We run supervised low-level flights for single pilots from prepared pads, and want our own aircraft for them.
Please design a single-seat electric multirotor that takes off vertically, with an open cockpit.

1. Quantity: 20 a year.
2. It carries one pilot of up to 100 kg. Its empty mass, batteries included, is to be 240 kg.
3. It hovers for at least 10 minutes on one charge with that pilot, drawing no more than 73 kW. Flights stay between 5 and 25 m above the ground.
4. Peak lift is at least 1.3 times the take-off weight.
5. With everything turning, it stays inside a square of 4.5 m.
6. For the trailer and the hangar it is at most 1.5 m wide and 5.5 m long. The crew gets it there by hand, without unplugging any power cable.
7. It charges from our existing chargers. Each channel gives 20 A at 104 V nominal, 118 V when full. The number of channels is open.
8. After losing any one motor, motor controller or battery, it stays level and airborne long enough to land. No single fuse, contact, plug or lead may stop all the motors.
9. The pilot can cut all motors at once, even if the software hangs.
10. A level touchdown at 1.5 m/s leaves no lasting bend.
11. In a tip-over, the structure behind the pilot's head takes 5 kN forward or backward. The shoulder straps' anchorage takes 10 kN.
12. It flies outdoors in fair weather and may be caught in a shower. In winter it stands in a heated, dry hall.

---

### What has to leave the ground

Adding up the pieces gives 184 kg for the body with its cells, 50 kg for four arms with stators, 33 kg for eight rotors and 10 kg for cables. That is 277 kg, above the 240 kg asked. I size everything for 380 kg at take-off, or 3.73 kN. One corner's share at 1.5 times that weight is 1.4 kN, so each arm is designed for 1500 N upward.

### Staying level with a dead motor

| Layout | Inside 4.5 m | Result |
|---|---|---|
| Four single rotors | Fits | One dead motor leaves a corner without lift |
| Eight single rotors round the edge | Three 1.5 m discs a side fill 4.5 m with no gap | Needs less power, but eight arms must be stowed and a disc stands on each side of the seat |
| Four coaxial pairs | 3.71 × 3.91 m over the blades | Chosen; the lower rotor works in the upper one's wash |

The pairs leave 0.9 m between front and rear discs for boarding.

### Swinging the arms with the leads inside

Removable arms would need unplugging. Folding down fails because the rotor axis is 850 mm from the hinge and the arm root is only 726 mm above the ground. Folding up means lifting some 20 kg to a height of 1.6 m. So each arm swings 60° sideways until it lies fore and aft. The craft is then 1.31 m wide over its skid shoes and 4.83 m long.

A fork on the frame holds the arm's lug between two ears, on a 16 mm hinge pin and a lock pin 80 mm apart. The moment there is 1500 N × 0.85 m = 1.28 kN m. With half on each pin, and ear centres 74 mm apart, each ear takes 8.6 kN from each pin. The lock pin has a 1:20 cone drawn home by an M12 thread, which takes out the play and jacks the pin free again. A spring catch backs it up and holds the folded arm.

The two 18 mm motor bundles cross the fold one above the other through 43 mm liners. Waves in the arm give about 70 mm of slack; the fold takes about 40 mm.

### A tube thin enough to stay out of tune

Two blades at 1960 rpm pass at 2 × 1960/60 = 65 Hz. With a 75 × 1.5 mm tube I estimate the arm's twisting frequency at 43 to 53 Hz. A 3 mm wall is 1.9 times as stiff and could raise it by up to 1.37 times, into the blades' passing. At 2400 rpm imbalance shakes the arm at 40 Hz, close below the 43; if a vibration test finds them closer, the wall must change.

The thin wall bears a single peak load. At the outer root screws, even without help from the sleeve, the tube sees 1500 × 735 / 5270 = 209 MPa, under half the yield of 7075-T6. But the edge of a screw hole sees up to three times as much, so the tube's fatigue life must be worked out before release.

### Turning the blades without a gearbox

I estimate 44 N m for the upper rotor and 37 N m for the lower in the hover at 1960 rpm. Four pairs need 4 × 81 N m × 205 rad/s = 66 kW at the shafts, or about 73 kW from the batteries. At 2400 rpm the upper rotor needs 68 N m. A bought direct-drive outrunner kit, 146 × 60 mm, gives 50 N m continuously and 76 N m at peak. Two 6005 bearings carry each shaft and take thrust either way.

The blades are ash, which shrinks in a heated hall. Disc springs under the six propeller bolts keep the hub clamped as it dries: of 3.2 kN a bolt, 2.3 kN stays after 0.2 mm of shrinkage.

### Four packs, crossed

The chargers fix 28 cells in series. Four packs hold 4 × 104 V × 42 Ah = 17.5 kWh. Using 80% at 73 kW gives 11.5 minutes.

Each pack feeds the upper motor of its own corner and the lower motor of the opposite one. These turn opposite ways, so a lost pack leaves lift and yaw nearly balanced. Six rotors still give about 6/8 × 1.53 = 1.15 times the weight. To hover they need 40.5 × 8/6 = 54 N m each on average, above the continuous 50, so the pilot must land at once.

Two 12 V rails feed the contactor coils, which stay live while two of three flight computers agree. The stop button has one pole in each rail and opens all four contactors without software.

### Frame and cockpit

The arms bolt to two 80 × 80 × 5 mm cross beams, joined by longerons. Bending is 1500 N × 0.833 m = 1.25 kN m, or 48 MPa at a 32 mm lead hole. Welded 6061 keeps about 110 MPa under a steady load; fatigue at the welds has still to be calculated. The packs lie under the floor, two below the seat and two below the pilot's legs.

The roll bar is 40 × 2.5 mm steel tube with two rear struts. I estimate 5.5 kN forward or backward at its top and 11 kN at the harness bar.

### Spring in the landing gear

At 1.5 m/s, with the rotors still bearing the weight, each of the two arches absorbs half of 428 J. With 5.2 kN on each leg it gives 42 mm, and 5.2 kN × 42 mm covers those 214 J. Stress in the 35 × 3 mm tube is 5150 × 420 / 2225 = 970 MPa. That calls for 42CrMo4 hardened to 40 HRC. S355 would store only a tenth of the energy before bending for good.

### Pieces for twenty craft a year

| Pieces | Material | Process and what it asks |
|---|---|---|
| Arches, skids | 42CrMo4 | Bent and welded, then hardened as one; vent holes at the feet |
| Frame tubes | 6061-T6 | Sawn and TIG welded; closed tubes need vents |
| End plates | 6061-T6 | Milled; faced after welding |
| Roll bar, struts | S355 | Bent or sawn tube, welded |
| Forks, lugs | 7075-T6 | Milled; the lug's sleeve is turned |
| Arm tubes | 7075-T6 | Sawn, bonded with 0.2 mm of adhesive |
| Pins; bushes | 42CrMo4; phosphor bronze | Turned; pins hardened and ground |
| Motor mounts, bases, bells | 6061-T6 | Milled or turned; the bell's seats in one chucking |
| Propellers | Ash | Routed, in two hands |
| Shells, seat; quarter panes | ABS; PC | Thermoformed; rounded creases |
| Trays, pack cases, belly pan | 5052-H32 | Laser cut; folded where they have walls |
| Cable liners, lamp housings, tail yoke and legs | PA12 | Powder printed |

Motor kits, controllers, cells, contactors, controls, harness and bearings are bought.

### Building it and getting back in

The frame is welded first. Then come belly pan and landing gear, the floor with its controllers, avionics, roll bar, packs, cover, consoles, seat and shells. Arms follow while nose and tail are open, so that their leads can be drawn through to the controllers. Propellers go on last. To change a pack, take out the seat and cover, unplug the pack, undo its screws from below, and lift it by two handles.

### Check against the brief

1. Twenty a year: met; the shells need only forming tools.
2. Pilot 100 kg: met. Empty mass: **missed**, 277 kg against 240. Cells for just ten minutes would save only 1.5/11.5 of the eight 9.5 kg modules, or 10 kg. Will the buyer accept 277 kg, plus what the changes below add?
3. Ten minutes on 73 kW: estimated 11.5 minutes, with no margin on power; to be tested.
4. Peak lift: estimated 4 × 1430 N / 3.73 kN = 1.53; to be tested.
5. Flying size: met, 3.71 × 3.91 m.
6. Stowed size: met, 1.31 × 4.83 m, folded by hand and with leads connected. Four 1.2 m webbing straps, not in the model yet, come with each craft; one round each arm ties both its propellers along it. Moving it by hand: **missed**. It has bare skids, and 277 kg is too much to carry. It needs clip-on wheels that keep within the 1.5 m.
7. Chargers: met, with one 20 A channel for each of the four packs. The 12.8 V backup battery can't take 104 V, so an isolated regulator beside it, which keeps the pack's circuit apart from the 12 V rails, charges it from the left rear pack's channel. At 14.4 V and 2 A it gives 29 W, for which it draws about 0.3 A of the 20.
8. One loss: **missed**. The lift that is left is still to be tested, at a thin 1.15. The separate feeds meet the rule on fuses, contacts, plugs and leads, but all four coils pass through one stop board, and a fault on it could still stop everything. The board must become two, each on its own rail and data bus and able to hold all four coils alone, with the stop button still cutting both. Their circuits, and how the leads divide between them, have still to be worked out.
9. Cut-off: met by the stop button.
10. Touchdown: 970 MPa against about 1100 in the arches, and 100 against about 110 in the rails beside a weld; to be tested.
11. Tip-over loads: **missed**. The present bar bears an estimated 5.5 and 11 kN, but its top lies below the helmet; raised above it, the same tubes would bear less than 5 kN at its top. The taller bar has to be worked out, then tested.
12. Shower: **missed** as modelled. The stop board is cased, but the motors are open for cooling. Their windings must be sealed in resin, and the flight computers' bare boards, under slotted hoods, need a waterproof coating; then it has to be tested.

Trade-offs I accept:
- Run-up crosses the arm's twisting frequency. The flight computers never let the rotors dwell between 1250 and 1650 rpm, until a vibration test narrows that band.
- The landing gear may bow about 3 mm in the quench, and the threads of the shell's front upper stays lie near their welds.
- Each propeller must be balanced before use.

### Not yet safe to fall or roll over in

- The roll bar's top is 760 mm above the cushion, lower than a seated adult's helmet. It will not keep the head off the ground if the craft lies upside down. It must rise until a line from its top to the front cross beam passes over the tallest pilot's helmet, and its tubes be worked out again for 5 kN up there.
- There is no parachute, which would not open from 25 m, and no energy-absorbing seat beyond a pad of crush foam. The seat needs mounts that crush in a hard fall; their stroke, still to be worked out, lifts pilot and roll bar further.

The model that follows has neither change yet, nor the two stop boards, the wheels or the sealing against rain. All five hold up its release, as do the fatigue calculations for arm tubes and frame welds. Beyond 3 kg of added weight, power and lift must be worked out again.

design.py (build123d, millimetres) builds the pieces and their assembly, and ends with product, the parts list, where each made piece names the folder of its shop programs. Its other words: bodies: what moves as one, the first standing still; joins: how the copies of a body hold; joints: a tree, each at 0 in the pose drawn; stops: copies that meet at the end of a range; cables: drawn only; order: each copy with the way it comes from, and how far; show: about six seconds of the product at work; carries: the load of its use; yearly: how many are made in a year; spec: the ratings, loads, sizes and flows of such a product; drives: what moves each axis; tools: tool points with their payload; balances: it walks, flies, swims or balances. Part 1 of 5:

FILE: design.py
"""Single-seat electric multicopter: four folding arms with coaxial rotor pairs on a welded frame, in a faceted shell. x is to the pilot's right, y forward."""

import functools
import math
from collections import namedtuple

from build123d import *


SIDES = (-1, 1)  # left, right
X, Y, Z = Vector(1, 0, 0), Vector(0, 1, 0), Vector(0, 0, 1)
ON = (Align.CENTER, Align.CENTER, Align.MIN)
UNDER = (Align.CENTER, Align.CENTER, Align.MAX)
FLIP = Rot(180, 0, 0)
CLEAR = {3: 3.4, 4: 4.5, 5: 5.5, 6: 6.6, 8: 9, 10: 11}  # clearance holes, ISO 273 medium
CLINCH = {3: (4.2, 6.3, 1.5), 4: (5.4, 7.9, 2), 5: (6.4, 8.7, 2), 6: (8.7, 11, 4)}  # self-clinching nuts: hole, body, height
RIVET_NUT_D, RIVET_NUT_L, LONG_RIVET_NUT_L = 9, 14, 18  # M6 with a reduced head, which needs no countersink; for walls to 3, and to 6
LARGE_WASHER = (8.4, 24, 2)  # ISO 7093; it bears on the wall round a crush tube
LEAD_IN = 0.5
SUNK = 0.2  # countersunk heads lie this far under the face
SINK = 11.2 + 2 * SUNK  # for M5, ISO 10642
PANEL_HOLE = 7.5  # for the screws of the plastic panels, with room for the welded frame's scatter and for expansion

# Landing gear: one weldment of 42CrMo4, hardened to 40 HRC. It springs back from a level touchdown at 1.7 m/s, and yields in a harder one.
SKID_X, SKID_D, SKID_WALL = 635, 32, 2
SHOE_T, SHOE_L = 3, 120  # wear shoes under the arch feet
SKID_Z = SKID_D / 2 + SHOE_T
SKID_TAIL, SKID_KNEE, SKID_TIP, SKID_RISE, SKID_BEND_R = -790, 600, 215, 50, 100
ARCH_Y = (-410, 430)
ARCH_Z, ARCH_D, ARCH_WALL, ARCH_BEND_R, ARCH_SLOPE = 298, 35, 3, 200, 53
ARCH_VENT = 4  # each foot opens into the skid, so that the arch breathes in welding and hardening
PLUG_L, PLUG_CAP = 20, 6
SADDLE_L, SADDLE_W, SADDLE_BOLTS, CAP_H, CAP_EAR = 90, 30, 68, 26, 10  # split clamps round the arches, drawn shut metal to metal
SADDLE_LINER_T, SADDLE_SQUEEZE = 5, 0.75  # their liners of EPDM, 60 Shore A, let the arches flex without twisting the rails

# Welded frame
BEAM_Y, BEAM_Z, BEAM_HALF, BEAM, BEAM_WALL = 730, 726, 285, 80, 5
BEAM_IN, BEAM_OUT, BEAM_TOP, BEAM_UNDER = BEAM_Y - BEAM / 2, BEAM_Y + BEAM / 2, BEAM_Z + BEAM / 2, BEAM_Z - BEAM / 2
BEAM_WINDOW, BEAM_WINDOW_X = (30, 34), 222
BEAM_NUT_X, BEAM_NUT_Z = 100, -20
LEAD_HOLE, LAMP_LEAD_HOLE, LAMP_LEAD_X = 32, 8, 232
LONGERON_X, LONGERON_WALL = 265, 4
TUBE, TUBE_WALL = 30, 2.5  # square tube of rails, posts and ties
RAIL_X, RAIL_Z = 215, 350
RAIL_TOP, RAIL_UNDER = RAIL_Z + TUBE / 2, RAIL_Z - TUBE / 2
POST_Y, HANGER_Y = (-675, -340, 80, 500), 675
POST_LEAN = math.degrees(math.atan2(LONGERON_X - RAIL_X, BEAM_UNDER - RAIL_TOP))
BRACE, BRACE_WALL, BRACE_GAP = 20, 2, 3  # diagonals in the plane of the posts
BULKHEAD_T = 3
WELD_VENT = 3  # in each tube that its welds close at both ends
FLOOR_Z, FLOOR_T, FLOOR_W, FLOOR_L, FLOOR_BOLT_X = 600, 2.5, 460, 1376, (130, 190)
FLOOR_TOP = FLOOR_Z + FLOOR_T
COVER_T, PACK_WINDOW = 5, (400, 390)  # the packs go in through two windows in the floor, under one cover
COVER_TOP = FLOOR_TOP + COVER_T
TRAY_T, TRAY_W = 2.5, 396
STAY_D, LONG_STAY_D, LONG_STAY, STAY_THREAD = 12, 16, 100, 14
CRUSH_D, CRUSH_HOLE = 12, 12.1
GROMMET_LIP = (3, 2)  # beyond the hole, thick
BELT_ANCHOR, BELT_SLOPE, BELT_PLATE_T, BELT_PLATE_H, BELT_EDGE = (-300, 622), 50, 4, 74, 16  # y, z: down and back from the hip joint
GRAB_Y, GRAB_Z, GRAB_D, GRAB_WALL, GRAB_BEND_R = (-330, 10), 925, 20, 2.5, 80  # a handhold inside each rim of the cockpit

# Roll bar
ROLL_Y, ROLL_D, ROLL_WALL, ROLL_BEND_R = -530, 40, 2.5, 80
ROLL_KNEE_Z, ROLL_TOP = 960, (122, 1385)
FOOT, FOOT_BOLTS = (50, 116, 5), 84
STRUT_D, STRUT_WALL, STRUT_Z, STRUT_Y, STRUT_FOOT, STRUT_SCREWS = 22, 2, 1050, -710, (60, 38), 44  # from each leg back to the cross beam
STRIP_T, STRIP_H = 3, 40
HOOP_SCREWS = ((128, 1340), (180, 1170))  # x, z
STRAP_X, HARNESS_Z, HARNESS_D, HARNESS_WALL = 105, 1215, 25, 2.5

# Arms. An arm's own x runs outward from the cross beam's end.
ARM_SWEEP, ARM_RISE, ARM_REACH = 30, 3, 940
FOLD = 60  # on a hinge pin beside a lock pin, until the arms lie fore and aft
ARM_D, ARM_WALL, BOND = 75, 1.5, 0.2  # the thin wall keeps the arm's twisting mode below the blades' passing in flight
PLATE_T, PLATE_W, PLATE_SPIGOT = 25, 120, (77, 69.4, 3)
FORK_W, FORK_H, FORK_BASE, FORK_SLOT = 132, 92, 43, 56.4
FORK_BOLTS, FORK_SEAT, FORK_PILOT, CABLE_BORE = (84, 36), 14, (54, 3), 48
LINER_BORE, LINER_L, LINER_RIM = 43, 73, (54, 1.5)
PIN_X, PIN_Y, PIN_D, EAR_R = 90, 40, 16, 20
LOCK_PILOT, LOCK_THREAD, LOCK_KNOB, PIN_PITCH = (13.2, 12), 20, (44, 10), 1.75  # the lock pin: a 1:20 cone that an M12 thread draws home
CATCH_AT, CATCH_D, CATCH_DEPTHS, CATCH_LIFT = (99, 20), 6, (7, 4), 8  # the spring catch drops deeper into a spread arm than into a folded one
LOCK_SENSOR, LOCK_SENSOR_X, LOCK_SENSOR_SCREWS = (34, 12, 6), 60, (-11, 1)
BUSH_D, BUSH_PRESS, LUG_H, LUG_R = 20, 0.06, 56, 18
LUG_FLANGE_X, LUG_FLANGE_D, LUG_FLANGE_T, LUG_FLANGE_H = PIN_X + EAR_R + 0.1, 130, 10, 100
SLEEVE_D, SLEEVE_TIP_D, SLEEVE_END, SLEEVE_TAPER, SOCKET_DEPTH = 94, 82, 265, 40, 135
SLEEVE_BOLT_X, SLEEVE_FLATS = (155, 205), 89.4  # short screws from above and below back up the bond; they just pass the tube's wall, clear of the cables
MOUNT_D, MOUNT_H, MOUNT_WALL, MOUNT_BOSS_R, MOUNT_BOSS_AT, MOUNT_FILLET = 160, 84, 6, 12, 68, 11
NECK_D, NECK_END, NECK_ROUND, NECK_SOCKET, NECK_BORE, NECK_BOLT_X, NECK_FLATS = 83, -160, 58, 66, 50, -125, 80
LAMP_FLAT, LAMP_W, LAMP_SCREWS, LAMP_SCREW_Z, LAMP_HOLE_Z = 79, 56, 14, -12, 14
CRUSH_TUBES = {"Rail crush tube": TUBE, "Longeron crush tube": BEAM, "Neck crush tube": NECK_FLATS}
ARM_TUBE = (SLEEVE_END - SOCKET_DEPTH, ARM_REACH + NECK_END + NECK_SOCKET)

# Motor. Its own z rises from the face of the mount
BELL_D, BELL_LIP, BELL_IN, BELL_TOP, BELL_BOSS_D, BELL_ROOF_D = 152, 13, 98, 110, 84, 144
VENT_R, VENT_W, VENT_ARC = 57, 16, 32
BASE_D, BASE_T, BASE_BACK, BASE_PILOT = 158, 8, -3, (100, 118, 8)  # the ring that enters the mount: bore, outside, depth
MOTOR_SCREW_ANGLES, MOTOR_SCREW_CIRCLE, MOTOR_THREAD = (45, 90, 135, 225, 270, 315), 145, 15  # through the flange, before the bell goes on
TOWER_D, TOWER_H, TOWER_BORE, TOWER_SHOULDER_D, TOWER_HOLES, KEY_D = 86, 84, 41, 92, (67, 12), 12
PHASE_AT, PHASE_HOLE = (-57, 10), 22
STACK_Z, STACK_L, STATOR_D, AIR_GAP, RING_D, RING_L, END_TURNS = 22, 60, 134, 0.8, 146, 64, 9
BEARING = (25, 47, 12)  # 6005
SHAFT_END, SHAFT_BORE, SHAFT_FLANGE, SPIGOT_D, SPIGOT_TOP = -16, 12, (76, 10), 30, 124
LOCK_NUT = (38, 32, 10.5)  # self-locking GUK M25 x 1.5: outside, bearing face, height
PROP_BOLTS, HUB_T, HUB_W, CLAMP = 60, 30, 84, (80, 4)
# Under each propeller bolt, 2 x 3 disc springs and a washer. 5 N m gives 3.2 kN, or 5 MPa on the wood; 2.3 kN stays when the hub has dried by 0.2 mm.
DISC_SPRING, DISC_CONE, DISC_SQUEEZE, DISC_NEST, DISC_WASHER_T = (8.2, 18, 1), 0.5, 0.35, 3, 1.6
HAND_PIN, HAND_PIN_Y = (5, 20), {True: 23, False: 34}  # a dowel that only the right propeller fits: clockwise, anticlockwise
# Blade: radius, chord, leading edge ahead of the blade's axis, thickness, pitch angle
BLADE = [(110, 88, 42, 25, 7), (170, 112, 48, 20, 16), (240, 132, 54, 16, 19), (320, 132, 54, 14, 18), (420, 118, 48, 12, 15.5), (520, 100, 40, 10, 13),
    (620, 80, 31, 8, 11.5), (700, 60, 21, 6.5, 10.5), (750, 40, 10, 5, 10)]
HUB_HALF, EDGE_LAND = 46, (3, 1.6)  # blunt leading and trailing edge of a wooden blade
BLADE_POSE = (70, 120, 170, 150, 160, 20, 60, 20)  # upper and lower rotor of each arm, degrees from x
CLOCKWISE = (False, True, True, False, False, True, True, False)

WALL, PANE_T, TAIL_WALL, SEAT_WALL = 2.5, 3, 3, 4
SPLIT = 189  # the seams of bonnet and chin, from the centre plane
TRIM, TRIM_R = 5, 9  # a formed piece is trimmed this far inside its tool's edge, with round corners
RECESS = 14  # of the window land below the side shell's ridge
LAND = [(-930, 290), (-570, 339), (672, 290), (930, 196)]  # y, x at the corners of the rear, main and front land
# Round the side window, from the shoulder forward and back to the keel:
# the land's edge (y, z), the ridge (y, z, and its height where it runs out), the outer edge (x, y, z).
SIDE_ROWS = [
    ((-930, 880), (-926, 899, 2), (270, -912, 958)),
    ((-760, 892), (-760, 908), (260, -765, 1040)),
    ((-570, 902), (-570, 918), (274, -498, 1040)),
    ((-440, 887), (-436, 903), (296, -485, 994)),
    ((-140, 850), (-132, 865), (292, -112, 940)),
    ((38, 720), (46, 736), (280, 235, 960)),
    ((462, 738), (455, 754), (228, 420, 1076)),
    ((672, 816), (670, 832), (262, 645, 932)),
    ((872, 816), (888, 830), (187, 905, 868)),
    ((872, 660), (888, 650), (187, 935, 625)),
    ((772, 556), (780, 541), (186, 760, 498)),
    ((672, 554), (672, 539), (186, 615, 440)),
    ((480, 549), (480, 533), (268, 485, 440)),
    ((-36, 536), (-30, 520), (266, -35, 419)),
    ((-470, 389), (-465, 374), (262, -400, 324)),
    ((-570, 364), (-570, 349), (258, -490, 303)),
    ((-886, 384), (-872, 366, 2), (232, -762, 338))]
SIDE_WINDOW = [(-1030, 730), (-930, 858), (-570, 878), (-146, 826), (30, 696), (468, 714), (662, 792), (848, 792), (848, 668), (762, 580), (-40, 560),
    (-550, 388), (-1030, 414)]
COWL_TOP = (180, 660, 968)
SHOULDER = [(290, -930, 740), (185, -1000, 706), (185, -1000, 810), (185, -971, 861), (248, -940, 922)]
PANE_TONGUE = [(-568, 386), (-575.5, 410), (-575.5, 858), (-568, 882)]  # y, z: where the side pane butts against the quarter pane
SIDE_SCREWS = {"Front upper stay": (420, 724), "Middle upper stay": (0, 733), "Front lower stay": (POST_Y[3], 561), "Middle lower stay": (POST_Y[2], 551),
    "Rear lower stay": (POST_Y[1], 446), "Roll bar stay": (ROLL_Y, 885)}
KEEL_SCREW, NOSE_SCREW = (-687, 387), (860, BEAM_Z)  # y, z: they hold the two ends of a side shell
NOSE_BRACKET_T, NOSE_BRACKET_X, NOSE_TAB = 3, (120, 195), (20, 30)
# Hoop, from its foot up: front edge, ridge outside, ridge inside, edge of the window land.
HOOP_FRONT, HOOP_FOOT, HOOP_LAND = -498, 1038, -575
HOOP_ROWS = [
    ((279, -488, 1020), (261, -800, 1020), (243, -800, 1020), (224, HOOP_LAND, 1020)),
    ((252, -488, 1140), (251, -660, 1110), (234, -665, 1102), (217, HOOP_LAND, 1100)),
    ((149, -488, 1426), (145, -588, 1414), (132, -593, 1400), (127, HOOP_LAND, 1394))]
HOOP_WINDOW = [(202, 1000), (196, 1085), (108, 1376)]
HOOP_PANE = [(208, 950), (226, 1090), (128, 1398)]
# Tail deck, in the plane of its hexagon: across, up the slope, outward.
DECK = Plane((0, -930, 927), x_dir=X, z_dir=(0, -math.cos(math.radians(33)), math.sin(math.radians(33))))
DECK_RIM = [(88, 124, 0), (202, -16, 0), (96, -143, 0)]
DECK_MOUTH = [(76, 111, 0), (168, -6, 0), (79, -108, 0)]
DECK_FLOOR = [(67, 94, -24), (144, -2, -24), (66, -90, -24)]
DECK_WING = [(78, 250, -212), (156, 169, -86), (262, 36, -14), (250, -20, -6)]
DECK_SCREWS = {"Upper deck stay": (106, -22), "Lower deck stay": (50, -76)}
HATCH_GAP, HATCH_LAND = 6, 26
# Tail: the V under the deck, its waist, and the legs that run down to the keel.
TAIL_THROAT, TAIL_LEDGE, TAIL_V = [(168, -912, 872), (54, -950, 800)], [(178, -938, 856), (62, -992, 770)], [(186, -968, 862), (69, -1039, 762)]
TAIL_CREASE, TAIL_RIM, TAIL_RECESS = (62, -1051, 730), [(46, -1052, 702), (48, -1049, 586)], (32, -1012, 712)
TAIL_EDGE = [(186, -996, 786), (81, -1058, 702), (74, -1052, 604)]
KEEL, KEEL_LIP = [(276, -884, 380), (292, -887, 406)], (296, -884, 434)
TAIL_SEAM_Z, YOKE_SCREWS = 612, (15, 655)
LEG_FLANGE, LEG_FLANGE_W, LEG_SCREWS = [(32, 372), (232, 46)], 24, (0.25, 0.85)  # across and up the belly pan's rear flap
# Quarter pane: its bonding flange on the rear land (y, z), and the dish that sinks to the waist.
QUARTER_FLANGE = [(-572, 898), (-924, 877), (-924, 846), (-640, 846), (-640, 426), (-880, 426), (-880, 388), (-572, 368)]
QUARTER_DISH = [(186, -982, 788), (82, -1044, 706), (74, -1038, 604), (232, -800, 590), (232, -800, 700)]
QUARTER_SLOT = [(-72, 672), (236, 672), (236, 714), (150, 714), (150, 784), (-72, 784)]  # aft of the arm's axis, z
# Nose, from the cockpit forward and back under the feet: edge and crown
BONNET_ROWS = [((SPLIT, 600, 978), (105, 560, 985)), ((SPLIT, 895, 864), (105, 915, 876)), ((SPLIT, 926, 738), (80, 1012, 742))]
CHIN_ROWS = [((SPLIT, 926, 742), (80, 1010, 746)), ((SPLIT, 922, 624), (90, 968, 606)), ((SPLIT, 756, 502), (110, 775, 488)),
    ((SPLIT, 556, 436), (110, 548, 416))]
NOSE_STAY_X, NOSE_TIP_STAY_X, NOSE_TIP_STAY_Z = 82, 55, (735, 708)
PAN_T, PAN_R, PAN_HALF, PAN_FRONT, PAN_REAR, PAN_FLAP, PAN_FLAP_ANGLE = 1.5, 3, 231, 518, -718, 376, 39.5
BELLY_WINDOW, GRILLE_LAP, VENT_SLOT, VENT_PITCH = (300, 150), 22, 8, 14  # air for the controllers

# Cockpit
SEAT_Z = COVER_TOP + SEAT_WALL
SEAT_LUMBAR, SEAT_RAKE, SEAT_BOLT_X, SEAT_BOLT_Y = (-335, 680), 13, 130, (-250, 30)
SEAT_PAN = [(175, 110, SEAT_Z), (160, -290, SEAT_Z)]
SEAT_BACK, SEAT_STAY_X = [(165, 680), (178, 1130), (76, 1156), (60, 1375)], 30  # x, z
SEAT_BOLSTER = [(218, 110, 690), (230, -190, 750), (230, -228, 800), (224, -368, 1110)]
SEAT_WASHER = (6.4, 18, 1.6)  # ISO 7093
PAD_T, BELT_W, BELT_T, LAP_Y, CROTCH_Y = 35, 46, 2, -190, -50
BELT_SLOT, BELT_SLOT_X, BELT_SLOT_UP = (19, 54), 207, 110  # in each bolster, this far up the belt from its anchor
CONSOLE_T, CONSOLE_CANT, CONSOLE_FOLD_X, CONSOLE_SHELF = 4, 10, 246, (184, 74)  # it leans in, to leave 47 round the grip at full roll
CONTROL_Y, SWITCH_Y, CONTROL_IN, CONTROL_BASE, CONTROL_SCREWS = 156, 266, 38, (60, 60, 36), 44  # ahead of the seat, which lifts out between them
CONSOLE_BOLT_Y, GUARD_H, GUARD_WALL = (CONTROL_Y, SWITCH_Y), 55, 2.5
TOE_T, DISPLAY, DISPLAY_Z, VESA = 3, (170, 110, 24), 848, 75

# Battery, controllers and avionics
PACK, PACK_T, PACK_X, PACK_BOLTS, LID_SKIRT, LID_SCREWS = (376, 190, 173), 1.5, 99, (346, 130), 22, (120, 161)
PACK_Y = [(a + b) / 2 for a, b in zip(POST_Y[1:], POST_Y[2:])]
MODULE, MODULE_X = (148, 182, 158), (-90, 59)
PACK_END = PACK[0] / 2 - PACK_T
PACK_UNITS = {"Contactor": (58, 42, (50, 56, 64)), "Fuse": (58, 102, (32, 56, 36)), "Cell monitor": (-40, 66, (18, 84, 90))}  # y and z on the end wall, size
UNIT_SCREWS, SOCKET, SOCKET_SCREW_Z, SOCKET_NOSE, SOCKET_X = 36, (44, 104, 46), 138, (24, 96, 16), 158
PACK_PLUG, PACK_PLUG_SCREWS = (56, 120, 36), 80
PACK_VENT_AT, PACK_VENT, DUCT_D, DUCT_WALL, DUCT_L = (165, 16), (21.5, 5, 30, 3), 25, 1.5, 38  # the vent's nose and flange: diameter and height of each
FIRE_HOOD, FIRE_HOOD_T = (300, 184, 170.7), 0.5
HANDLE_X, HANDLE_SPAN, HANDLE_H, HANDLE_D = (-60, 20), 120, 48, 10
CHARGE_SOCKET, CHARGE_NOSE, CHARGE_SCREWS, CHARGE_UP = (120, 36, 30), (76, 24), 100, 56
ESC, ESC_FAN, ESC_X, ESC_Y, ESC_SCREWS = (94, 128, 48), (80, 15), (-156, -52, 52, 156), 586, (70, 104)
STUD, STUD_Y, BATTERY_STUD_X, PHASE_STUD_X = (14, 22), 53, 12, (-19, 0, 19)  # M8 terminals in their boots
BUS_SOCKET, BUS_SOCKETS = (15, 10), (76, 106)  # M12, IEC 61076-2-101: in and out for each bus
SUPPLY_Y, SUPPLY_SCREWS, CONVERTER_X, BACKUP_X, STOP_BOARD_X = -445, 80, (-154, 154), -85, 35
CONVERTER, BACKUP, STOP_BOARD, STOP_BOARD_HOLES = (62, 104, 32), (66, 104, 46), (136, 150), (126, 140)
REGULATOR, REGULATOR_AT, REGULATOR_SCREWS = (60, 30, 46), (-92, -376), 40  # it charges the backup battery, and stands just ahead of it
CASE, CASE_WALL, CASE_SCREWS, CASE_BOSS, CASE_EAVES, INSERT = (160, 160, 74), 3, (168, 146), 11, 6, (5, 6)  # the stop board's case
SEAL, ENTRY_H, SIGNAL_D = (7, 132, 20), 64, 5  # a split rubber entry at the top of each side wall
FLOOR_WINDOW, FLOOR_WINDOW_X = (24, 140), 205
TAIL_TRAY_T, TAIL_TRAY_Z, TAIL_TRAY_HALF = 2, 682, (176, 42)
AVIONICS_Y, AVIONICS_PLATE, DAMPER, DAMPERS = -846, (236, 112, 3), (15, 20), (210, 90)  # 0.85 kg on 4 x 2.5 N/mm: 17 Hz, half the rotors' lowest
COMPUTER_X, FLIGHT_BOARD, FLIGHT_BOARD_HOLES, BOARD_T, BOARD_LIFT = (-64, 0, 64), (48, 72), (40, 64), 1.6, 8
HOOD, HOOD_WALL, HOOD_SCREWS, HOOD_SLOT = (58, 82, 20), 2, 96, (30, 28, 14)
ANTENNA, ANTENNA_Y, RANGE_Y = (60, 18), -950, -560
UNIT_THREAD = 10  # depth of the M4 holes in bought units
BOARD_R, BOARD_HOLE, FLIGHT_PORT_Y = 2, 3.2, 31
PORT_ROWS = {  # the stop board's upright sockets along its left and right edge, from the front
    -1: ("Lever A", "Lever B", "Stop A", "Stop B", "Front left lamp", "Front antenna", "Front locks", "Left front pack", "Left rear pack", "First converter",
        "Backup battery", "Front controllers A", "Rear controllers A", "Range sensor", "Left computer", "Rear left lamp"),
    1: ("Stick A", "Stick B", "Key A", "Key B", "Front right lamp", "Display", "Rear locks", "Right front pack", "Right rear pack", "Second converter",
        "Middle computer", "Front controllers B", "Rear controllers B", "Rear antenna", "Right computer", "Rear right lamp")}
PORT_X, PORT_PITCH = (45, 60), 8
STOP_PORTS = {name: (side * PORT_X[k % 2], PORT_PITCH * ((len(row) - 1) / 2 - k)) for side, row in PORT_ROWS.items() for k, name in enumerate(row)}


# ---------------------------------------------------------------- helpers
def sin(degrees):
    return math.sin(math.radians(degrees))


def cos(degrees):
    return math.cos(math.radians(degrees))


def tan(degrees):
    return math.tan(math.radians(degrees))


def flipped(point):
    return (-point[0], *point[1:])


def symmetric(half):
    """A whole outline from its right half."""
    return [*half, *map(flipped, reversed(half))]


def grid(width, height):
    return [(a * width / 2, b * height / 2) for a in SIDES for b in SIDES]


def circle_of(diameter, count, start=0):
    return [(diameter / 2 * cos(start + 360 * k / count), diameter / 2 * sin(start + 360 * k / count)) for k in range(count)]


def facing(point, way):
    """A place at the point whose z points that way."""
    return Plane(point, z_dir=way).location


def outline(points, radius=0):
    """A polygon, with round corners if a radius is given."""
    points = [Vector(p[0], p[1]) for p in points]
    if sum(a.cross(b).Z for a, b in zip(points, points[1:] + points[:1])) < 0:
        points.reverse()
    corners = []
    for before, corner, after in zip(points[-1:] + points, points, points[1:] + points[:1]):
        back, on = (before - corner).normalized(), (after - corner).normalized()
        half = back.get_angle(on) / 2
        corners.append((corner + back * (radius / tan(half)), corner + (back + on).normalized() * (radius / sin(half) - radius),
            corner + on * (radius / tan(half))) if radius and half < 89.5 else (corner,))
    with BuildSketch(mode=Mode.PRIVATE) as shape:
        with BuildLine():
            for corner, following in zip(corners, corners[1:] + corners[:1]):
                if len(corner) == 3:
                    ThreePointArc(*corner)
                Line(corner[-1], following[0])
        make_face()
    return shape.sketch


def inset(points, by):
    """The polygon whose sides lie that far inside these."""
    points = [Vector(p[0], p[1]) for p in points]
    corners = list(zip([points[-1], *points], points, [*points[1:], points[0]]))
    turn = math.copysign(1, sum(b.cross(c).Z for _, b, c in corners))
    normals = [(b, Z.cross(b - a).normalized(), Z.cross(c - b).normalized()) for a, b, c in corners]
    return [tuple(b + (m + n) * (turn * by / (1 + m.dot(n))))[:2] for b, m, n in normals]


def turned(profile):
    """A solid of revolution about z from its half section (radius, z)."""
    with BuildPart(mode=Mode.PRIVATE) as piece:
        with BuildSketch(Plane.XZ):
            add(outline(profile))
        revolve(axis=Axis.Z)
    return piece.part


def ring(bore, outside, low, high):
    return turned([(bore / 2, low), (outside / 2, low), (outside / 2, high), (bore / 2, high)])


def prism(sketch, low, high):
    with BuildPart(mode=Mode.PRIVATE) as piece:
        with BuildSketch(Plane.XY.offset(low)):
            add(sketch)
        extrude(amount=high - low)
    return piece.part


def flat(sketch, thickness):
    return prism(sketch, 0, thickness)


def drilled(places, diameter, depth):
    """Holes of this depth, each running down its place's z."""
    return [place * Solid.make_cylinder(diameter / 2, depth, Plane.XY.offset(-depth)) for place in places]


def bored(places, diameter, depth):
    """Seats of this depth, with a lead-in."""
    seat = turned([(0, 0), (diameter / 2 + LEAD_IN, 0), (diameter / 2, -LEAD_IN), (diameter / 2, -depth), (0, -depth)])
    return [place * seat for place in places]


def square_tube(width, height, wall, start, end):
    """Box section along x."""
    with BuildPart(mode=Mode.PRIVATE) as piece:
        with BuildSketch(Plane.YZ.offset(start)):
            Rectangle(width, height)
            Rectangle(width - 2 * wall, height - 2 * wall, mode=Mode.SUBTRACT)
        extrude(amount=end - start)
    return piece.part


def bent_tube(corners, radius, diameter, wall):
    with BuildPart(mode=Mode.PRIVATE) as piece:
        with BuildLine() as path:
            FilletPolyline(*corners, radius=radius)
        with BuildSketch(Plane(corners[0], z_dir=Vector(corners[1]) - Vector(corners[0]))):
            Circle(diameter / 2)
            Circle(diameter / 2 - wall, mode=Mode.SUBTRACT)
        sweep(path=path.wire())
    return piece.part


# Sheet metal: a base, and flanges on its edges. An edge runs anticlockwise round the base; a flange's sketch has x along the edge and y away from the bend.
Flange = namedtuple("Flange", "start end angle sketch")
Folded = namedtuple("Folded", "thickness radius base flanges")


def hinge_of(flange, thickness, radius):
    """The plane in which the flange lies before it is bent, and the axis of its bend."""
    start, end = Vector(flange.start), Vector(flange.end)
    plane = Plane((start + end) / 2, x_dir=start - end, z_dir=Z)
    return plane, Axis(plane.origin + Z * (thickness + radius if flange.angle > 0 else -radius), plane.x_dir * math.copysign(1, flange.angle))


def flange_plane(flange, thickness, radius):
    plane, axis = hinge_of(flange, thickness, radius)
    swung = lambda v: v.rotate(Axis((0, 0, 0), axis.direction), abs(flange.angle))
    return Plane(axis.position + swung(plane.origin - axis.position), x_dir=plane.x_dir, z_dir=swung(Z))


def folded(sheet):
    thickness, radius = sheet.thickness, sheet.radius
    with BuildPart(mode=Mode.PRIVATE) as piece:
        add(flat(sheet.base, thickness))
        for flange in sheet.flanges:
            start, end = Vector(flange.start), Vector(flange.end)
            edge = Face(Wire.make_polygon([start, end, end + Z * thickness, start + Z * thickness]))
            revolve(edge, hinge_of(flange, thickness, radius)[1], abs(flange.angle))
            add(flange_plane(flange, thickness, radius).location * flat(flange.sketch, thickness))
    return piece.part


def leg(width, height, holes=(), tip=None):
    """A flange's sketch: a rectangle, or a trapezium that ends tip wide, with holes (x, y, diameter)."""
    return pierced(outline(symmetric([(width / 2, 0), ((tip or width) / 2, height)])), holes)


def pierced(sketch, holes):
    with BuildSketch(mode=Mode.PRIVATE) as shape:
        add(sketch)
        for x, y, diameter in holes:
            with Locations((x, y)):
                Circle(diameter / 2, mode=Mode.SUBTRACT)
    return shape.sketch


# Faceted skins. facets: three or four corners each, on the tool's side of the wall; flats: facets that carry a screw or a bond and stay true planes.
# plane: its z is the way in which the piece leaves the tool; trim: the outline seen that way; floor: the height at which its skirt is cut off.
# holes: the places of its screws; blend: how far the facets stand back from a sharp crease.
Skin = namedtuple("Skin", "plane facets flats wall blend trim floor holes")


def strips(rows):
    """The facets between successive rows of corners."""
    return [tuple(dict.fromkeys((a[k], a[k + 1], b[k + 1], b[k]))) for a, b in zip(rows, rows[1:]) for k in range(len(a) - 1)]


def both_sides(facets):
    return [*facets, *(tuple(map(flipped, facet)) for facet in facets)]


def across(line):
    """The facets between a line of corners and its mirror image."""
    return strips([(p, flipped(p)) for p in line])


def normal_of(corners, out):
    points = [Vector(p) for p in corners]
    normal = sum((a.cross(b) for a, b in zip(points, points[1:] + points[:1])), Vector()).normalized()
    return normal * math.copysign(1, normal.dot(out))


def mitre(normals):
    """The step from a corner that comes nearest to moving each of its facets by one: weighted least squares."""
    mean = sum((n for n, _ in normals), Vector()).normalized()
    rows = [[sum(w * tuple(n)[i] * (*n, 1)[j] for n, w in normals) + 0.02 * (tuple(mean)[i] if j == 3 else i == j) for j in range(4)] for i in range(3)]
    for i in range(3):
        rows = [row if k == i else [a - b * row[i] / rows[i][i] for a, b in zip(row, rows[i])] for k, row in enumerate(rows)]
    return Vector(*(rows[i][3] / rows[i][i] for i in range(3)))


def patch(points):
    """A plane facet, or a gently twisted one between four corners."""
    normal = normal_of(points, Vector(1, 2, 3))
    if all(abs((p - points[0]).dot(normal)) < 1e-6 for p in points):
        return Face(Wire.make_polygon([p - normal * (p - points[0]).dot(normal) for p in points]))
    return Face.make_surface_from_curves(Edge.make_line(points[0], points[1]), Edge.make_line(points[3], points[2]))


def thickened(facets, flats, wall, out):
    """The wall that stands on these facets, toward out."""
    meeting, sides = {}, {}
    for facet in (*facets, *flats):
        for before, corner, after in zip((facet[-1], *facet), facet, (*facet[1:], facet[0])):
            whole = normal_of(facet, out)
            meeting.setdefault(corner, []).append((whole, 1e8) if facet in flats else (normal_of((before, corner, after), whole), 1))
            sides.setdefault(frozenset((corner, after)), []).append((corner, after))
    outer = {corner: Vector(corner) + mitre(normals) * wall for corner, normals in meeting.items()}
    faces = [patch([side(p) for p in facet]) for facet in (*facets, *flats) for side in (Vector, outer.get)]
    faces += [patch([Vector(a), Vector(b), outer[b], outer[a]]) for (a, b), *shared in sides.values() if not shared]
    return Solid(Shell(faces)).fix()


def seen(plane, points):
    return [tuple(plane.to_local_coords(Vector(p))) for p in points]


def softened(skin, lift=0):
    """The tool's face, or the face that lies this far above it: facets that stand back from their creases, a round blend along each crease,
    and a cap where creases meet. Gives the faces, and each curve of the open edge as its control points, with the corners that these belong to."""
    facets = [tuple(seen(skin.plane, facet)) for facet in (*skin.facets, *skin.flats)]
    facets = [facet if sum(Vector(a).cross(Vector(b)).Z for a, b in zip(facet, (*facet[1:], facet[0]))) > 0 else facet[::-1] for facet in facets]
    turns = [(facet, a, v, b) for facet in facets for a, v, b in zip((facet[-1], *facet), facet, (*facet[1:], facet[0]))]
    left = {(v, b): normal_of(facet, Z) for facet, _, v, b in turns}
    back = {(v, b): min(skin.blend, max(1.5, skin.blend * normal.get_angle(left[b, v]) / 60)) if (b, v) in left else 0 for (v, b), normal in left.items()}
    leaving, before = {}, {}
    for facet, a, v, b in turns:
        normal = normal_of((a, v, b), left[v, b]) if len(facet) == 4 else left[v, b]
        on, behind = (Vector(b) - Vector(v)).normalized(), (Vector(a) - Vector(v)).normalized()
        step = (on * back[a, v] + behind * back[v,
            b]) / on.cross(behind).dot(normal) if on.dot(behind) > -0.85 else normal.cross(on - behind).normalized() * max(back[a, v], back[v, b])
        leaving[v, b], before[v, b] = (Vector(v) + step + normal * lift, normal), a
    arriving = {(before[v, b], v): corner for (v, b), corner in leaving.items()}

    def arch(first, second, control):
        return [first[0], control + ((first[1] + second[1]).normalized() * 2 - (first[1] + second[1]) / 2) * lift, second[0]]

    faces, arches, rim = [patch([leaving[side][0] for side in zip(facet, (*facet[1:], facet[0]))]) for facet in facets], {}, []
    for v in dict.fromkeys(v for v, _ in left):
        fan = [next((b for a, b in left if a == v and (b, v) not in left), None) or next(b for a, b in left if a == v)]
        while (v, before[v, fan[-1]]) in left and before[v, fan[-1]] != fan[0]:
            fan.append(before[v, fan[-1]])
        corners, free = [leaving[v, b] for b in fan], (fan[0], v) not in left
        for k, b in list(enumerate(fan))[free:]:
            way = (Vector(b) - Vector(v)).normalized()
            reach = 0 if free and len(fan) == 2 else max(0.5, sum((p - n * lift - Vector(v)).dot(way) for p, n in (corners[k - 1], corners[k])) / 2)
            arches[v, b] = arch(corners[k - 1], corners[k], Vector(v) + way * reach)
        ring = [arch(corners[-1], corners[0], Vector(v))] * free + [arches[v, b] for b in fan[free:]]
        if free:
            rim += [[(leaving[v, fan[0]][0], v), (arriving[v, fan[0]][0], fan[0])]] + [[(p, v) for p in ring[0]]] * (len(fan) > 1)
        if len(fan) > 2:
            total = sum((p + c * 2 for p, c, _ in ring), Vector()) / len(fan)
            flat_total = sum((n + (m + n).normalized() * 4 - m - n for (_, m), (_, n) in zip(corners[-1:] + corners, corners)), Vector()) / len(fan)
            tip = Vector(v) + (sum((n for _, n in corners), Vector()).normalized() * 4 - flat_total) * lift
            inner = [(one[2] + one[1] + other[1] + tip) / 4 for one, other in zip(ring, ring[1:] + ring[:1])]
            for k, ((a, c, p), (_, d, b)) in enumerate(zip(ring, ring[1:] + ring[:1])):
                faces.append(Face.make_bezier_surface([[p, (p + d) / 2, (p + d * 2 + b) / 4],
                    [(p + c) / 2, inner[k], (inner[k] + inner[(k + 1) % len(fan)]) / 2],
                    [(a + c * 2 + p) / 4, (inner[k - 1] + inner[k]) / 2, (total + tip) / 4]]))
    return faces + [Face.make_bezier_surface([curve, arches[b, v][::-1]]) for (v, b), curve in arches.items() if v < b], rim


def formed(skin):
    """A formed and trimmed piece, lying as on its tool."""
    (inner, inner_rim), (outer, outer_rim) = softened(skin), softened(skin, skin.wall)
    edge = [Face.make_bezier_surface([[p for p, _ in curve] for curve in pair]) for pair in zip(inner_rim, outer_rim)]
    wall = Solid(Shell(inner + outer + edge)).fix()
    box = wall.bounding_box()
    with BuildPart(mode=Mode.PRIVATE) as piece:
        add(wall)
        add(prism(skin.trim, box.min.Z - 1 if skin.floor is None else skin.floor, box.max.Z + 1), mode=Mode.INTERSECT)
        for place, diameter in skin.holes:
            add(drilled([skin.plane.location.inverse() * place * Pos(0, 0, skin.wall + 1)], diameter, skin.wall + 2), mode=Mode.SUBTRACT)
    return piece.part


def trimmed(plane, edge, *windows):
    """A trim outline just inside this edge of the tool, less windows that are given in the plane."""
    face = outline(inset(seen(plane, edge), TRIM)).cut(*map(outline, windows)).face() if windows else outline(inset(seen(plane, edge), TRIM)).face()
    with BuildSketch(mode=Mode.PRIVATE) as shape:
        for wire, mode in [(face.outer_wire(), Mode.ADD), *((wire, Mode.SUBTRACT) for wire in face.inner_wires())]:
            add(outline([tuple(side @ 0) for side in wire.order_edges()], TRIM_R), mode=mode)
    return shape.sketch


def other_hand(shape):
    with BuildPart(mode=Mode.PRIVATE) as piece:
        add(shape)
        mirror(about=Plane.YZ, mode=Mode.REPLACE)
    return piece.part


def other_side(plane):
    """Where the other hand of a piece lies."""
    return Plane(flipped(tuple(plane.origin)), x_dir=-Vector(flipped(tuple(plane.x_dir))), z_dir=flipped(tuple(plane.z_dir)))


def tapped(size, depth):
    """A blind tapped hole down from z = 0, with the drilled hole and its point below the thread."""
    core = {4: 3.3, 5: 4.2, 6: 5}[size] / 2
    return turned([(0, 0), (size / 2, 0), (size / 2, -depth), (core, -depth), (core, -depth - 4), (0, -depth - 4 - core * tan(31))])


# ---------------------------------------------------------------- shell
SIDE = Plane.YZ


def on_land(y, z, lift=0):
    (y0, x0), (y1, x1) = next((a, b) for a, b in zip(LAND, LAND[1:]) if y <= b[0])
    return (x0 + (x1 - x0) * (y - y0) / (y1 - y0) + lift, y, z)


def land_plane(k):
    """The inner face of the rear (0), main (1) or front (2) land; its z points out."""
    start, end = Vector(on_land(LAND[k][0], 0)), Vector(on_land(LAND[k + 1][0], 0))
    return Plane(start, x_dir=end - start, z_dir=(end - start).cross(Z))


def land_edge(k):
    return tuple(on_land(*row[0]) for row in SIDE_ROWS if LAND[k][0] <= row[0][0] <= LAND[k + 1][0])


SIDE_HOLES = [facing(on_land(*at), land_plane(1).z_dir) for at in SIDE_SCREWS.values()]
KEEL_HOLE, NOSE_HOLE = facing(on_land(*KEEL_SCREW), land_plane(0).z_dir), facing(on_land(*NOSE_SCREW), land_plane(2).z_dir)


def side_skin():
    rows = [(on_land(*land), on_land(*(*ridge, RECESS)[:3]), edge) for land, ridge, edge in SIDE_ROWS]
    shoulder, (low, corner, waist, gap, notch) = rows[0][0], SHOULDER
    edge = [row[2] for row in rows]
    facets = strips(rows) + [(edge[6], edge[7], COWL_TOP), (edge[7], edge[8], COWL_TOP), (shoulder, low, corner, waist), (shoulder, waist, gap, notch),
        (shoulder, notch, rows[0][1]), (rows[0][1], notch, edge[0])]
    rim = [low, corner, waist, gap, notch, *edge[:7], COWL_TOP, *edge[8:], *rows[-1][1::-1]]
    flats = [(*land_edge(0), low), land_edge(1), land_edge(2)]
    return Skin(SIDE, facets, flats, WALL, 10, trimmed(SIDE, rim, SIDE_WINDOW), None, [(place, PANEL_HOLE) for place in (*SIDE_HOLES, KEEL_HOLE, NOSE_HOLE)])


@functools.cache
def make_right_shell():
    return formed(side_skin())


def make_left_shell():
    return other_hand(make_right_shell())


def side_pane_sketch():
    plane = land_plane(1)
    edge, tongue = inset(seen(plane, land_edge(1)), 2), seen(plane, [(LAND[1][1], *at) for at in PANE_TONGUE])
    return pierced(outline([*edge, *tongue], TRIM_R), [(x, y, PANEL_HOLE) for x, y, _ in seen(plane, [place.position for place in SIDE_HOLES])])


def make_side_pane():
    return flat(side_pane_sketch(), PANE_T)


def front_pane_sketch():
    """It closes the window below the front arm's fork"""
    top = BEAM_Z - FORK_H / 2 - 8
    corners = [on_land(SIDE_ROWS[9][0][0], top), *land_edge(2)[3:], on_land(LAND[2][0], top)]
    return outline(inset(seen(land_plane(2), corners), 2), TRIM_R)


def make_front_pane():
    return flat(front_pane_sketch(), PANE_T)


# The quarter pane is formed in a hollow tool, along the rear arm; its x runs aft from the arm's axis.
QUARTER = Plane((BEAM_HALF, -BEAM_Y, 0), x_dir=(-sin(ARM_SWEEP), -cos(ARM_SWEEP), 0), z_dir=(-cos(ARM_SWEEP), sin(ARM_SWEEP), 0))


def quarter_skin():
    flange = tuple(on_land(*at) for at in QUARTER_FLANGE)
    top, upper, lower, bottom = flange[2:6]
    slope, tail_top, tail_bottom, waist_bottom, waist_top = QUARTER_DISH
    facets = [(upper, top, waist_top), (top, slope, waist_top), (slope, tail_top, waist_top), (upper, waist_top, waist_bottom, lower),
        (waist_top, tail_top, tail_bottom, waist_bottom), (lower, waist_bottom, bottom), (waist_bottom, tail_bottom, bottom)]
    rim = [*flange[:3], slope, tail_top, tail_bottom, *flange[5:]]
    return Skin(QUARTER, facets, [flange], WALL, 10, trimmed(QUARTER, rim, QUARTER_SLOT), None, [(KEEL_HOLE * FLIP, PANEL_HOLE)])


@functools.cache
def make_right_quarter_pane():
    return formed(quarter_skin())


def make_left_quarter_pane():
    return other_hand(make_right_quarter_pane())


HOOP = Plane.XZ
HOOP_HOLES = [facing((side * x, HOOP_LAND, z), -Y) for x, z in HOOP_SCREWS for side in SIDES]


def hoop_skin():
    land = tuple(symmetric([row[3] for row in HOOP_ROWS]))
    with BuildSketch(mode=Mode.PRIVATE) as trim:
        add(outline(symmetric([(300, HOOP_FOOT), (300, 1450)])))
        add(outline(symmetric(HOOP_WINDOW), TRIM_R), mode=Mode.SUBTRACT)
    return Skin(HOOP, both_sides(strips(HOOP_ROWS)) + across(HOOP_ROWS[-1]), [land], WALL, 6.5, trim.sketch, -HOOP_FRONT,
        [(place, PANEL_HOLE) for place in HOOP_HOLES])


def make_hoop_fairing():
    return formed(hoop_skin())


def hoop_pane_sketch():
    return pierced(outline(symmetric(HOOP_PANE), TRIM_R), [(side * x, z, PANEL_HOLE) for x, z in HOOP_SCREWS for side in SIDES])


def make_hoop_pane():
    return flat(hoop_pane_sketch(), PANE_T)


DECK_HOLES = [Pos(side * x, y, DECK_FLOOR[0][2]) for x, y in DECK_SCREWS.values() for side in SIDES]


def deck_skin():
    rings = [symmetric(ring) for ring in (DECK_RIM, DECK_MOUTH, DECK_FLOOR)]
    front, shoulder, corner, notch = DECK_WING
    wings = both_sides([(DECK_RIM[0], shoulder, corner, DECK_RIM[1]), (DECK_RIM[1], corner, notch), (DECK_RIM[0], front, shoulder)])
    facets = strips([*zip(*rings), tuple(ring[0] for ring in rings)]) + wings + across([DECK_RIM[0], front])
    opening = inset(rings[2], HATCH_LAND + 6)
    return Skin(Plane.XY, facets, [tuple(rings[2])], WALL, 6, trimmed(Plane.XY, symmetric([*DECK_WING, *DECK_RIM[1:]]), opening), None,
        [(place, PANEL_HOLE) for place in DECK_HOLES])


def make_tail_deck():
    return formed(deck_skin())


def hatch_sketch():
    return pierced(outline(inset(symmetric(DECK_FLOOR), HATCH_GAP), TRIM_R), [(place.position.X, place.position.Y, PANEL_HOLE) for place in DECK_HOLES])


def make_hatch():
    return flat(hatch_sketch(), PANE_T)


PAN = Pos(0, 0, RAIL_UNDER - PAN_T)
PAN_FLAP_EDGE = Flange((-PAN_HALF, PAN_REAR), (PAN_HALF, PAN_REAR), PAN_FLAP_ANGLE, None)
FLAP = Plane(PAN * flange_plane(PAN_FLAP_EDGE, PAN_T, PAN_R).location)  # outer face of the rear flap; its z points in
LEG_HOLES = [(LEG_FLANGE[0][0] + (LEG_FLANGE[1][0] - LEG_FLANGE[0][0]) * f - LEG_FLANGE_W / 2 - 2,
    LEG_FLANGE[0][1] + (LEG_FLANGE[1][1] - LEG_FLANGE[0][1]) * f) for f in LEG_SCREWS]
YOKE_HOLES = [facing((side * YOKE_SCREWS[0], TAIL_RECESS[1], YOKE_SCREWS[1]), -Y) for side in SIDES]


def on_flap(x, up):
    return tuple(FLAP.from_local_coords((-x, up, 0)))


@functools.cache
def tail_skin():
    """The whole X of the tail, from which the yoke and its two legs are cut."""
    top, keel = (on_flap(*at) for at in LEG_FLANGE)
    inner = [on_flap(x - LEG_FLANGE_W, up) for x, up in LEG_FLANGE]
    recess = (TAIL_RECESS, (*TAIL_RECESS[:2], TAIL_RIM[1][2]))
    arms = strips([TAIL_THROAT, TAIL_LEDGE, TAIL_V]) + [(*TAIL_V, TAIL_CREASE), (TAIL_V[0], TAIL_CREASE, TAIL_EDGE[1], TAIL_EDGE[0]),
        (TAIL_CREASE, TAIL_RIM[0], TAIL_EDGE[1]), (TAIL_CREASE, TAIL_RIM[0], TAIL_RECESS)]
    waist = strips([TAIL_EDGE[1:], TAIL_RIM, recess])
    legs = [(TAIL_EDGE[2], TAIL_RIM[1], *KEEL), (TAIL_EDGE[2], KEEL[1], KEEL_LIP), (TAIL_RIM[1], top, keel, KEEL[0]), (TAIL_RIM[1], recess[1], top)]
    middle = across([TAIL_THROAT[1], TAIL_LEDGE[1], TAIL_V[1], TAIL_CREASE, TAIL_RECESS])
    return thickened(both_sides(arms + waist + legs) + middle, across(recess) + both_sides([(top, keel, inner[1], inner[0])]), TAIL_WALL, -Y)


def make_tail_yoke():
    with BuildPart() as yoke:
        add(tail_skin())
        split(bisect_by=Plane.XY.offset(TAIL_SEAM_Z), keep=Keep.TOP)
        add(drilled([place * Pos(0, 0, TAIL_WALL) for place in YOKE_HOLES], PANEL_HOLE, TAIL_WALL), mode=Mode.SUBTRACT)
    return yoke.part


def make_right_tail_leg():
    with BuildPart() as tail_leg:
        add(tail_skin())
        split(bisect_by=Plane.XY.offset(TAIL_SEAM_Z), keep=Keep.BOTTOM)
        split(bisect_by=Plane.YZ.offset(0.5), keep=Keep.TOP)
        add(drilled([facing(on_flap(*at), FLAP.z_dir) for at in LEG_HOLES], PANEL_HOLE, TAIL_WALL), mode=Mode.SUBTRACT)
    return tail_leg.part


def make_left_tail_leg():
    return other_hand(make_right_tail_leg())


def nose_stay_tips(rows, k, x, y, z):
    """Where a pair of stays that stands here on the front cross beam meets the crown's facet k."""
    facet = across([row[1] for row in rows])[k]
    normal = normal_of(facet, Y)
    feet = [Vector(side * x, y, z) for side in SIDES]
    return [facing(foot + normal * (Vector(facet[0]) - foot).dot(normal), normal) for foot in feet]


def nose_skin(plane, rows, holes):
    rim = symmetric([rows[0][1], *(row[0] for row in rows), rows[-1][1]])
    return Skin(plane, both_sides(strips(rows)), across([row[1] for row in rows]), WALL, 14, trimmed(plane, rim), None,
        [(place, PANEL_HOLE) for place in holes])


BONNET = Plane((0, BEAM_Y, BEAM_Z), x_dir=X, z_dir=(0, sin(35), cos(35)))
BONNET_HOLES = nose_stay_tips(BONNET_ROWS, 0, NOSE_STAY_X, BEAM_Y, BEAM_TOP) + nose_stay_tips(BONNET_ROWS, 1, NOSE_TIP_STAY_X, BEAM_OUT, NOSE_TIP_STAY_Z[0])
CHIN = Plane((0, BEAM_Y, BEAM_Z), x_dir=X, z_dir=(0, sin(45), -cos(45)))
CHIN_HOLES = nose_stay_tips(CHIN_ROWS, 1, NOSE_STAY_X, BEAM_Y, BEAM_UNDER) + nose_stay_tips(CHIN_ROWS, 0, NOSE_TIP_STAY_X, BEAM_OUT, NOSE_TIP_STAY_Z[1])


def bonnet_skin():
    return nose_skin(BONNET, BONNET_ROWS, BONNET_HOLES)


def make_bonnet():
    return formed(bonnet_skin())


def chin_skin():
    return nose_skin(CHIN, CHIN_ROWS, CHIN_HOLES)


def make_chin():
    return formed(chin_skin())


SADDLE_HOLES = [(side * RAIL_X, y + end * SADDLE_BOLTS / 2) for y in ARCH_Y for side in SIDES for end in SIDES]
PACKS = [Pos(side * PACK_X, y, RAIL_TOP + TRAY_T) * Rot(0, 0, math.copysign(90, y)) for y in PACK_Y for side in SIDES]
PACK_HOLES = [tuple((pack * Pos(*at)).position)[:2] for pack in PACKS for at in grid(*PACK_BOLTS)]
PACK_VENTS = [(PACK_VENT_AT[0], side * PACK_VENT_AT[1]) for side in SIDES]
DUCTS = [tuple((pack * Pos(*at)).position)[:2] for pack in PACKS for at in PACK_VENTS]
RANGE_SCREWS = [(side * 24, RANGE_Y) for side in SIDES]
GRILLE_SCREWS = [(x, RANGE_Y + y) for x, y in grid(BELLY_WINDOW[0] + GRILLE_LAP, BELLY_WINDOW[1] + GRILLE_LAP)]
PAN_FRONT_EDGE = Flange((PAN_HALF, PAN_FRONT), (-PAN_HALF, PAN_FRONT), 80, None)
CHARGE_AT = PAN * flange_plane(PAN_FRONT_EDGE, PAN_T, PAN_R).location * Pos(0, CHARGE_UP, PAN_T)
CHARGE_PAIR = [(side * CHARGE_SCREWS / 2, 0) for side in SIDES]

def vented(sketch, middle, spread, count, length):
    """Two banks of slots, too narrow for a finger, this far to each side."""
    with BuildSketch(mode=Mode.PRIVATE) as shape:
        add(sketch)
        with Locations(*[(side * spread, middle) for side in SIDES]), GridLocations(VENT_PITCH, 0, count, 1):
            SlotOverall(length, VENT_SLOT, rotation=90, mode=Mode.SUBTRACT)
    return shape.sketch


def windowed(sketch, middles, size, radius):
    with BuildSketch(mode=Mode.PRIVATE) as shape:
        add(sketch)
        with Locations(*[(0, y) for y in middles]):
            RectangleRounded(*size, radius, mode=Mode.SUBTRACT)
    return shape.sketch


def belly_pan_sheet():
    """Its rear flap is the dark lower tail panel; its front wall has the charge socket and lets air in."""
    corners = [(-PAN_HALF, PAN_REAR), (PAN_HALF, PAN_REAR), (PAN_HALF, PAN_FRONT), (-PAN_HALF, PAN_FRONT)]
    holes = [(*at, CLEAR[8]) for at in SADDLE_HOLES] + [(*at, 14) for at in PACK_HOLES] + [(*at, CLINCH[5][0]) for at in GRILLE_SCREWS]
    holes += [(*at, DUCT_D + 1) for at in DUCTS]
    half = (PAN_FRONT - PAN_REAR) / 2
    wall = [(-half, 0), (half, 0), (half, 84), (half - 70, 135), (-140, 135), (-200, 88), (-half + 120, 88), (-half + 60, 36), (-half, 36)]
    flap = pierced(outline(symmetric([(PAN_HALF, 0), (PAN_HALF, LEG_FLANGE[1][1]), (LEG_FLANGE[0][0] - 3, PAN_FLAP)])),
        [(side * x, up, CLINCH[5][0]) for x, up in LEG_HOLES for side in SIDES])
    front = windowed(leg(2 * PAN_HALF, 84, [(x, CHARGE_UP, CLEAR[4]) for x, _ in CHARGE_PAIR]), [CHARGE_UP], [size + 1 for size in CHARGE_NOSE], 3)
    flanges = [PAN_FLAP_EDGE._replace(sketch=flap), Flange(corners[1], corners[2], 90 - POST_LEAN, outline([flipped(p) for p in wall])),
               Flange(corners[3], corners[0], 90 - POST_LEAN, outline(wall)), PAN_FRONT_EDGE._replace(sketch=vented(front, 50, 140, 9, 48))]
    return Folded(PAN_T, PAN_R, windowed(pierced(outline(corners), holes), [RANGE_Y], BELLY_WINDOW, 10), flanges)


def make_belly_pan():
    return folded(belly_pan_sheet())


def grille_sketch():
    """It carries the range sensor; the rear controllers come out through its window."""
    with BuildSketch(mode=Mode.PRIVATE) as plate:
        with Locations((0, RANGE_Y)):
            RectangleRounded(*(size + 2 * GRILLE_LAP for size in BELLY_WINDOW), 10)
    holes = [*((*at, CLEAR[5]) for at in GRILLE_SCREWS), *((*at, CLEAR[4]) for at in RANGE_SCREWS), (0, RANGE_Y, 26)]
    return vented(pierced(plate.sketch, holes), RANGE_Y, 92, 7, BELLY_WINDOW[1] - 30)


def make_grille():
    return flat(grille_sketch(), PAN_T)


# ---------------------------------------------------------------- landing gear
ARCH_KNEE = SKID_X - (ARCH_Z - SKID_Z) / tan(ARCH_SLOPE)
ARCH_PATH = [(-SKID_X, SKID_Z - ARCH_Z, 0), (-ARCH_KNEE, 0, 0), (ARCH_KNEE, 0, 0), (SKID_X, SKID_Z - ARCH_Z, 0)]
SKID_PATH = [(0, SKID_TAIL, 0), (0, SKID_KNEE, 0), (0, SKID_KNEE + SKID_TIP * cos(SKID_RISE), SKID_TIP * sin(SKID_RISE))]
COPE_BACK, COPE_D = 9, SKID_D  # the arch is cut off this far short of the skid's axis, then coped
SKID_VENTS = [Pos(0, y, SKID_D / 2) for y in ARCH_Y]
SADDLE_H = RAIL_UNDER - PAN_T - ARCH_Z
SADDLE_GRIP_R = ARCH_D / 2 - SADDLE_SQUEEZE
SADDLE_SEAT_R = SADDLE_GRIP_R + SADDLE_LINER_T


def arch_corners():
    short = [tuple(Vector(end) + (Vector(knee) - Vector(end)).normalized() * COPE_BACK) for end, knee in (ARCH_PATH[:2], ARCH_PATH[:1:-1])]
    return [short[0], *ARCH_PATH[1:3], short[1]]


def make_arch():
    with BuildPart() as arch:
        add(bent_tube(arch_corners(), ARCH_BEND_R, ARCH_D, ARCH_WALL))
        with Locations(ARCH_PATH[0], ARCH_PATH[-1]):
            Cylinder(COPE_D / 2, 2 * ARCH_D, mode=Mode.SUBTRACT)
    return arch.part


def make_skid():
    with BuildPart() as skid:
        add(bent_tube(SKID_PATH, SKID_BEND_R, SKID_D, SKID_WALL))
        add(drilled(SKID_VENTS, ARCH_VENT, SKID_D / 2), mode=Mode.SUBTRACT)
    return skid.part


PLUG_PROFILE = [(0, PLUG_CAP), (SKID_D / 2 - 3, PLUG_CAP), (SKID_D / 2, PLUG_CAP - 3), (SKID_D / 2, 0), (SKID_D / 2 - SKID_WALL - BOND, 0),
    (SKID_D / 2 - SKID_WALL - BOND, 1 - PLUG_L), (SKID_D / 2 - SKID_WALL - 1, -PLUG_L), (0, -PLUG_L)]


def make_skid_plug():
    return turned(PLUG_PROFILE)


def make_skid_shoe():
    with BuildPart() as shoe:
        with BuildSketch(Plane.XZ):
            Circle(SKID_D / 2 + SHOE_T + 1)
            Circle(SKID_D / 2 + 0.1, mode=Mode.SUBTRACT)
            with Locations((0, -SKID_Z)):
                Rectangle(2 * SKID_D, SKID_D / 2 - 2, align=(Align.CENTER, Align.MIN), mode=Mode.INTERSECT)
        extrude(amount=SHOE_L / 2, both=True)
    return shoe.part


def clamp_half(profile):
    """Half of the split clamp round an arch; z runs along the arch, y away from the split."""
    with BuildSketch(mode=Mode.PRIVATE) as shape:
        add(profile)
        Circle(SADDLE_SEAT_R, mode=Mode.SUBTRACT)
    return shape.sketch


def saddle_sketch():
    return clamp_half(outline(symmetric([(SADDLE_L / 2, 0), (SADDLE_L / 2, SADDLE_H)])))


def saddle_cap_sketch():
    with BuildSketch(mode=Mode.PRIVATE) as shape:
        Rectangle(SADDLE_L, CAP_EAR, align=(Align.CENTER, Align.MIN))
        Circle(CAP_H)
        split(bisect_by=Plane.XZ, keep=Keep.BOTTOM)
        fillet([v for v in shape.vertices() if abs(v.X) < CAP_H and v.Y > CAP_EAR], 5.5)
    return clamp_half(shape.sketch)


CLAMP_HOLES = [facing((side * SADDLE_BOLTS / 2, 0, SADDLE_W / 2), -Y) for side in SIDES]


def bolted_half(sketch, hole):
    with BuildPart() as half:
        add(flat(sketch, SADDLE_W))
        add(drilled(CLAMP_HOLES, hole, 2 * SADDLE_H), mode=Mode.SUBTRACT)
    return half.part


def make_saddle():
    return bolted_half(saddle_sketch(), 8)


def make_saddle_cap():
    return bolted_half(saddle_cap_sketch(), CLEAR[8])


def make_saddle_liner():
    """A strip bonded into each half of a clamp. It is drawn at its free thickness, into the arch that squeezes it."""
    with BuildPart() as liner:
        with BuildSketch(Plane.XZ):
            with Locations((SADDLE_GRIP_R, 0)):
                Rectangle(SADDLE_LINER_T, SADDLE_W, align=Align.MIN)
        revolve(axis=Axis.Z, revolution_arc=180)
    return liner.part


# ---------------------------------------------------------------- frame
def arm_place(across_sign, along_sign):
    heading = math.degrees(math.atan2(along_sign * sin(ARM_SWEEP), across_sign * cos(ARM_SWEEP)))
    return Pos(across_sign * BEAM_HALF, along_sign * BEAM_Y, BEAM_Z) * Rot(0, 0, heading) * Rot(0, -ARM_RISE, 0)


def roll_bar_x(z):
    return LONGERON_X + (ROLL_TOP[0] - LONGERON_X) * (z - ROLL_KNEE_Z) / (ROLL_TOP[1] - ROLL_KNEE_Z)


STRUT_X = roll_bar_x(STRUT_Z)
STRUT_HOLES = [(side * STRUT_X + end * STRUT_SCREWS / 2, STRUT_Y) for side in SIDES for end in SIDES]
CORNERS = {"rear left": (-1, -1), "rear right": (1, -1), "front right": (1, 1), "front left": (-1, 1)}
ARMS = [arm_place(*signs) for signs in CORNERS.values()]
HANDS = [side * end for side, end in CORNERS.values()]  # the side of its arm on which the hinge lies
# Holes in the frame's tubes: their places, diameter and depth.
BEAM_HOLES = [([facing((x, 0, -BEAM / 2), -Z) for x in ESC_X], LEAD_HOLE, BEAM_WALL),
    ([facing((side * BEAM_NUT_X, BEAM / 2, BEAM_NUT_Z), Y) for side in SIDES], RIVET_NUT_D, BEAM),
    ([facing((side * LAMP_LEAD_X, -BEAM / 2, LAMP_HOLE_Z), -Y) for side in SIDES], LAMP_LEAD_HOLE, BEAM_WALL),
    ([Pos(x, -y - BEAM_Y, BEAM / 2) for x, y in STRUT_HOLES], RIVET_NUT_D, BEAM_WALL)]
LONGERON_BOLT_Y = [*(ROLL_Y + end * FOOT_BOLTS / 2 for end in SIDES), *CONSOLE_BOLT_Y]
LONGERON_HOLES = [([Pos(y, 0, BEAM / 2) for y in LONGERON_BOLT_Y], CRUSH_HOLE, BEAM)]
RAIL_HOLES = [([Pos(y, 0, TUBE / 2) for x, y in SADDLE_HOLES if x > 0], CRUSH_HOLE, TUBE)]
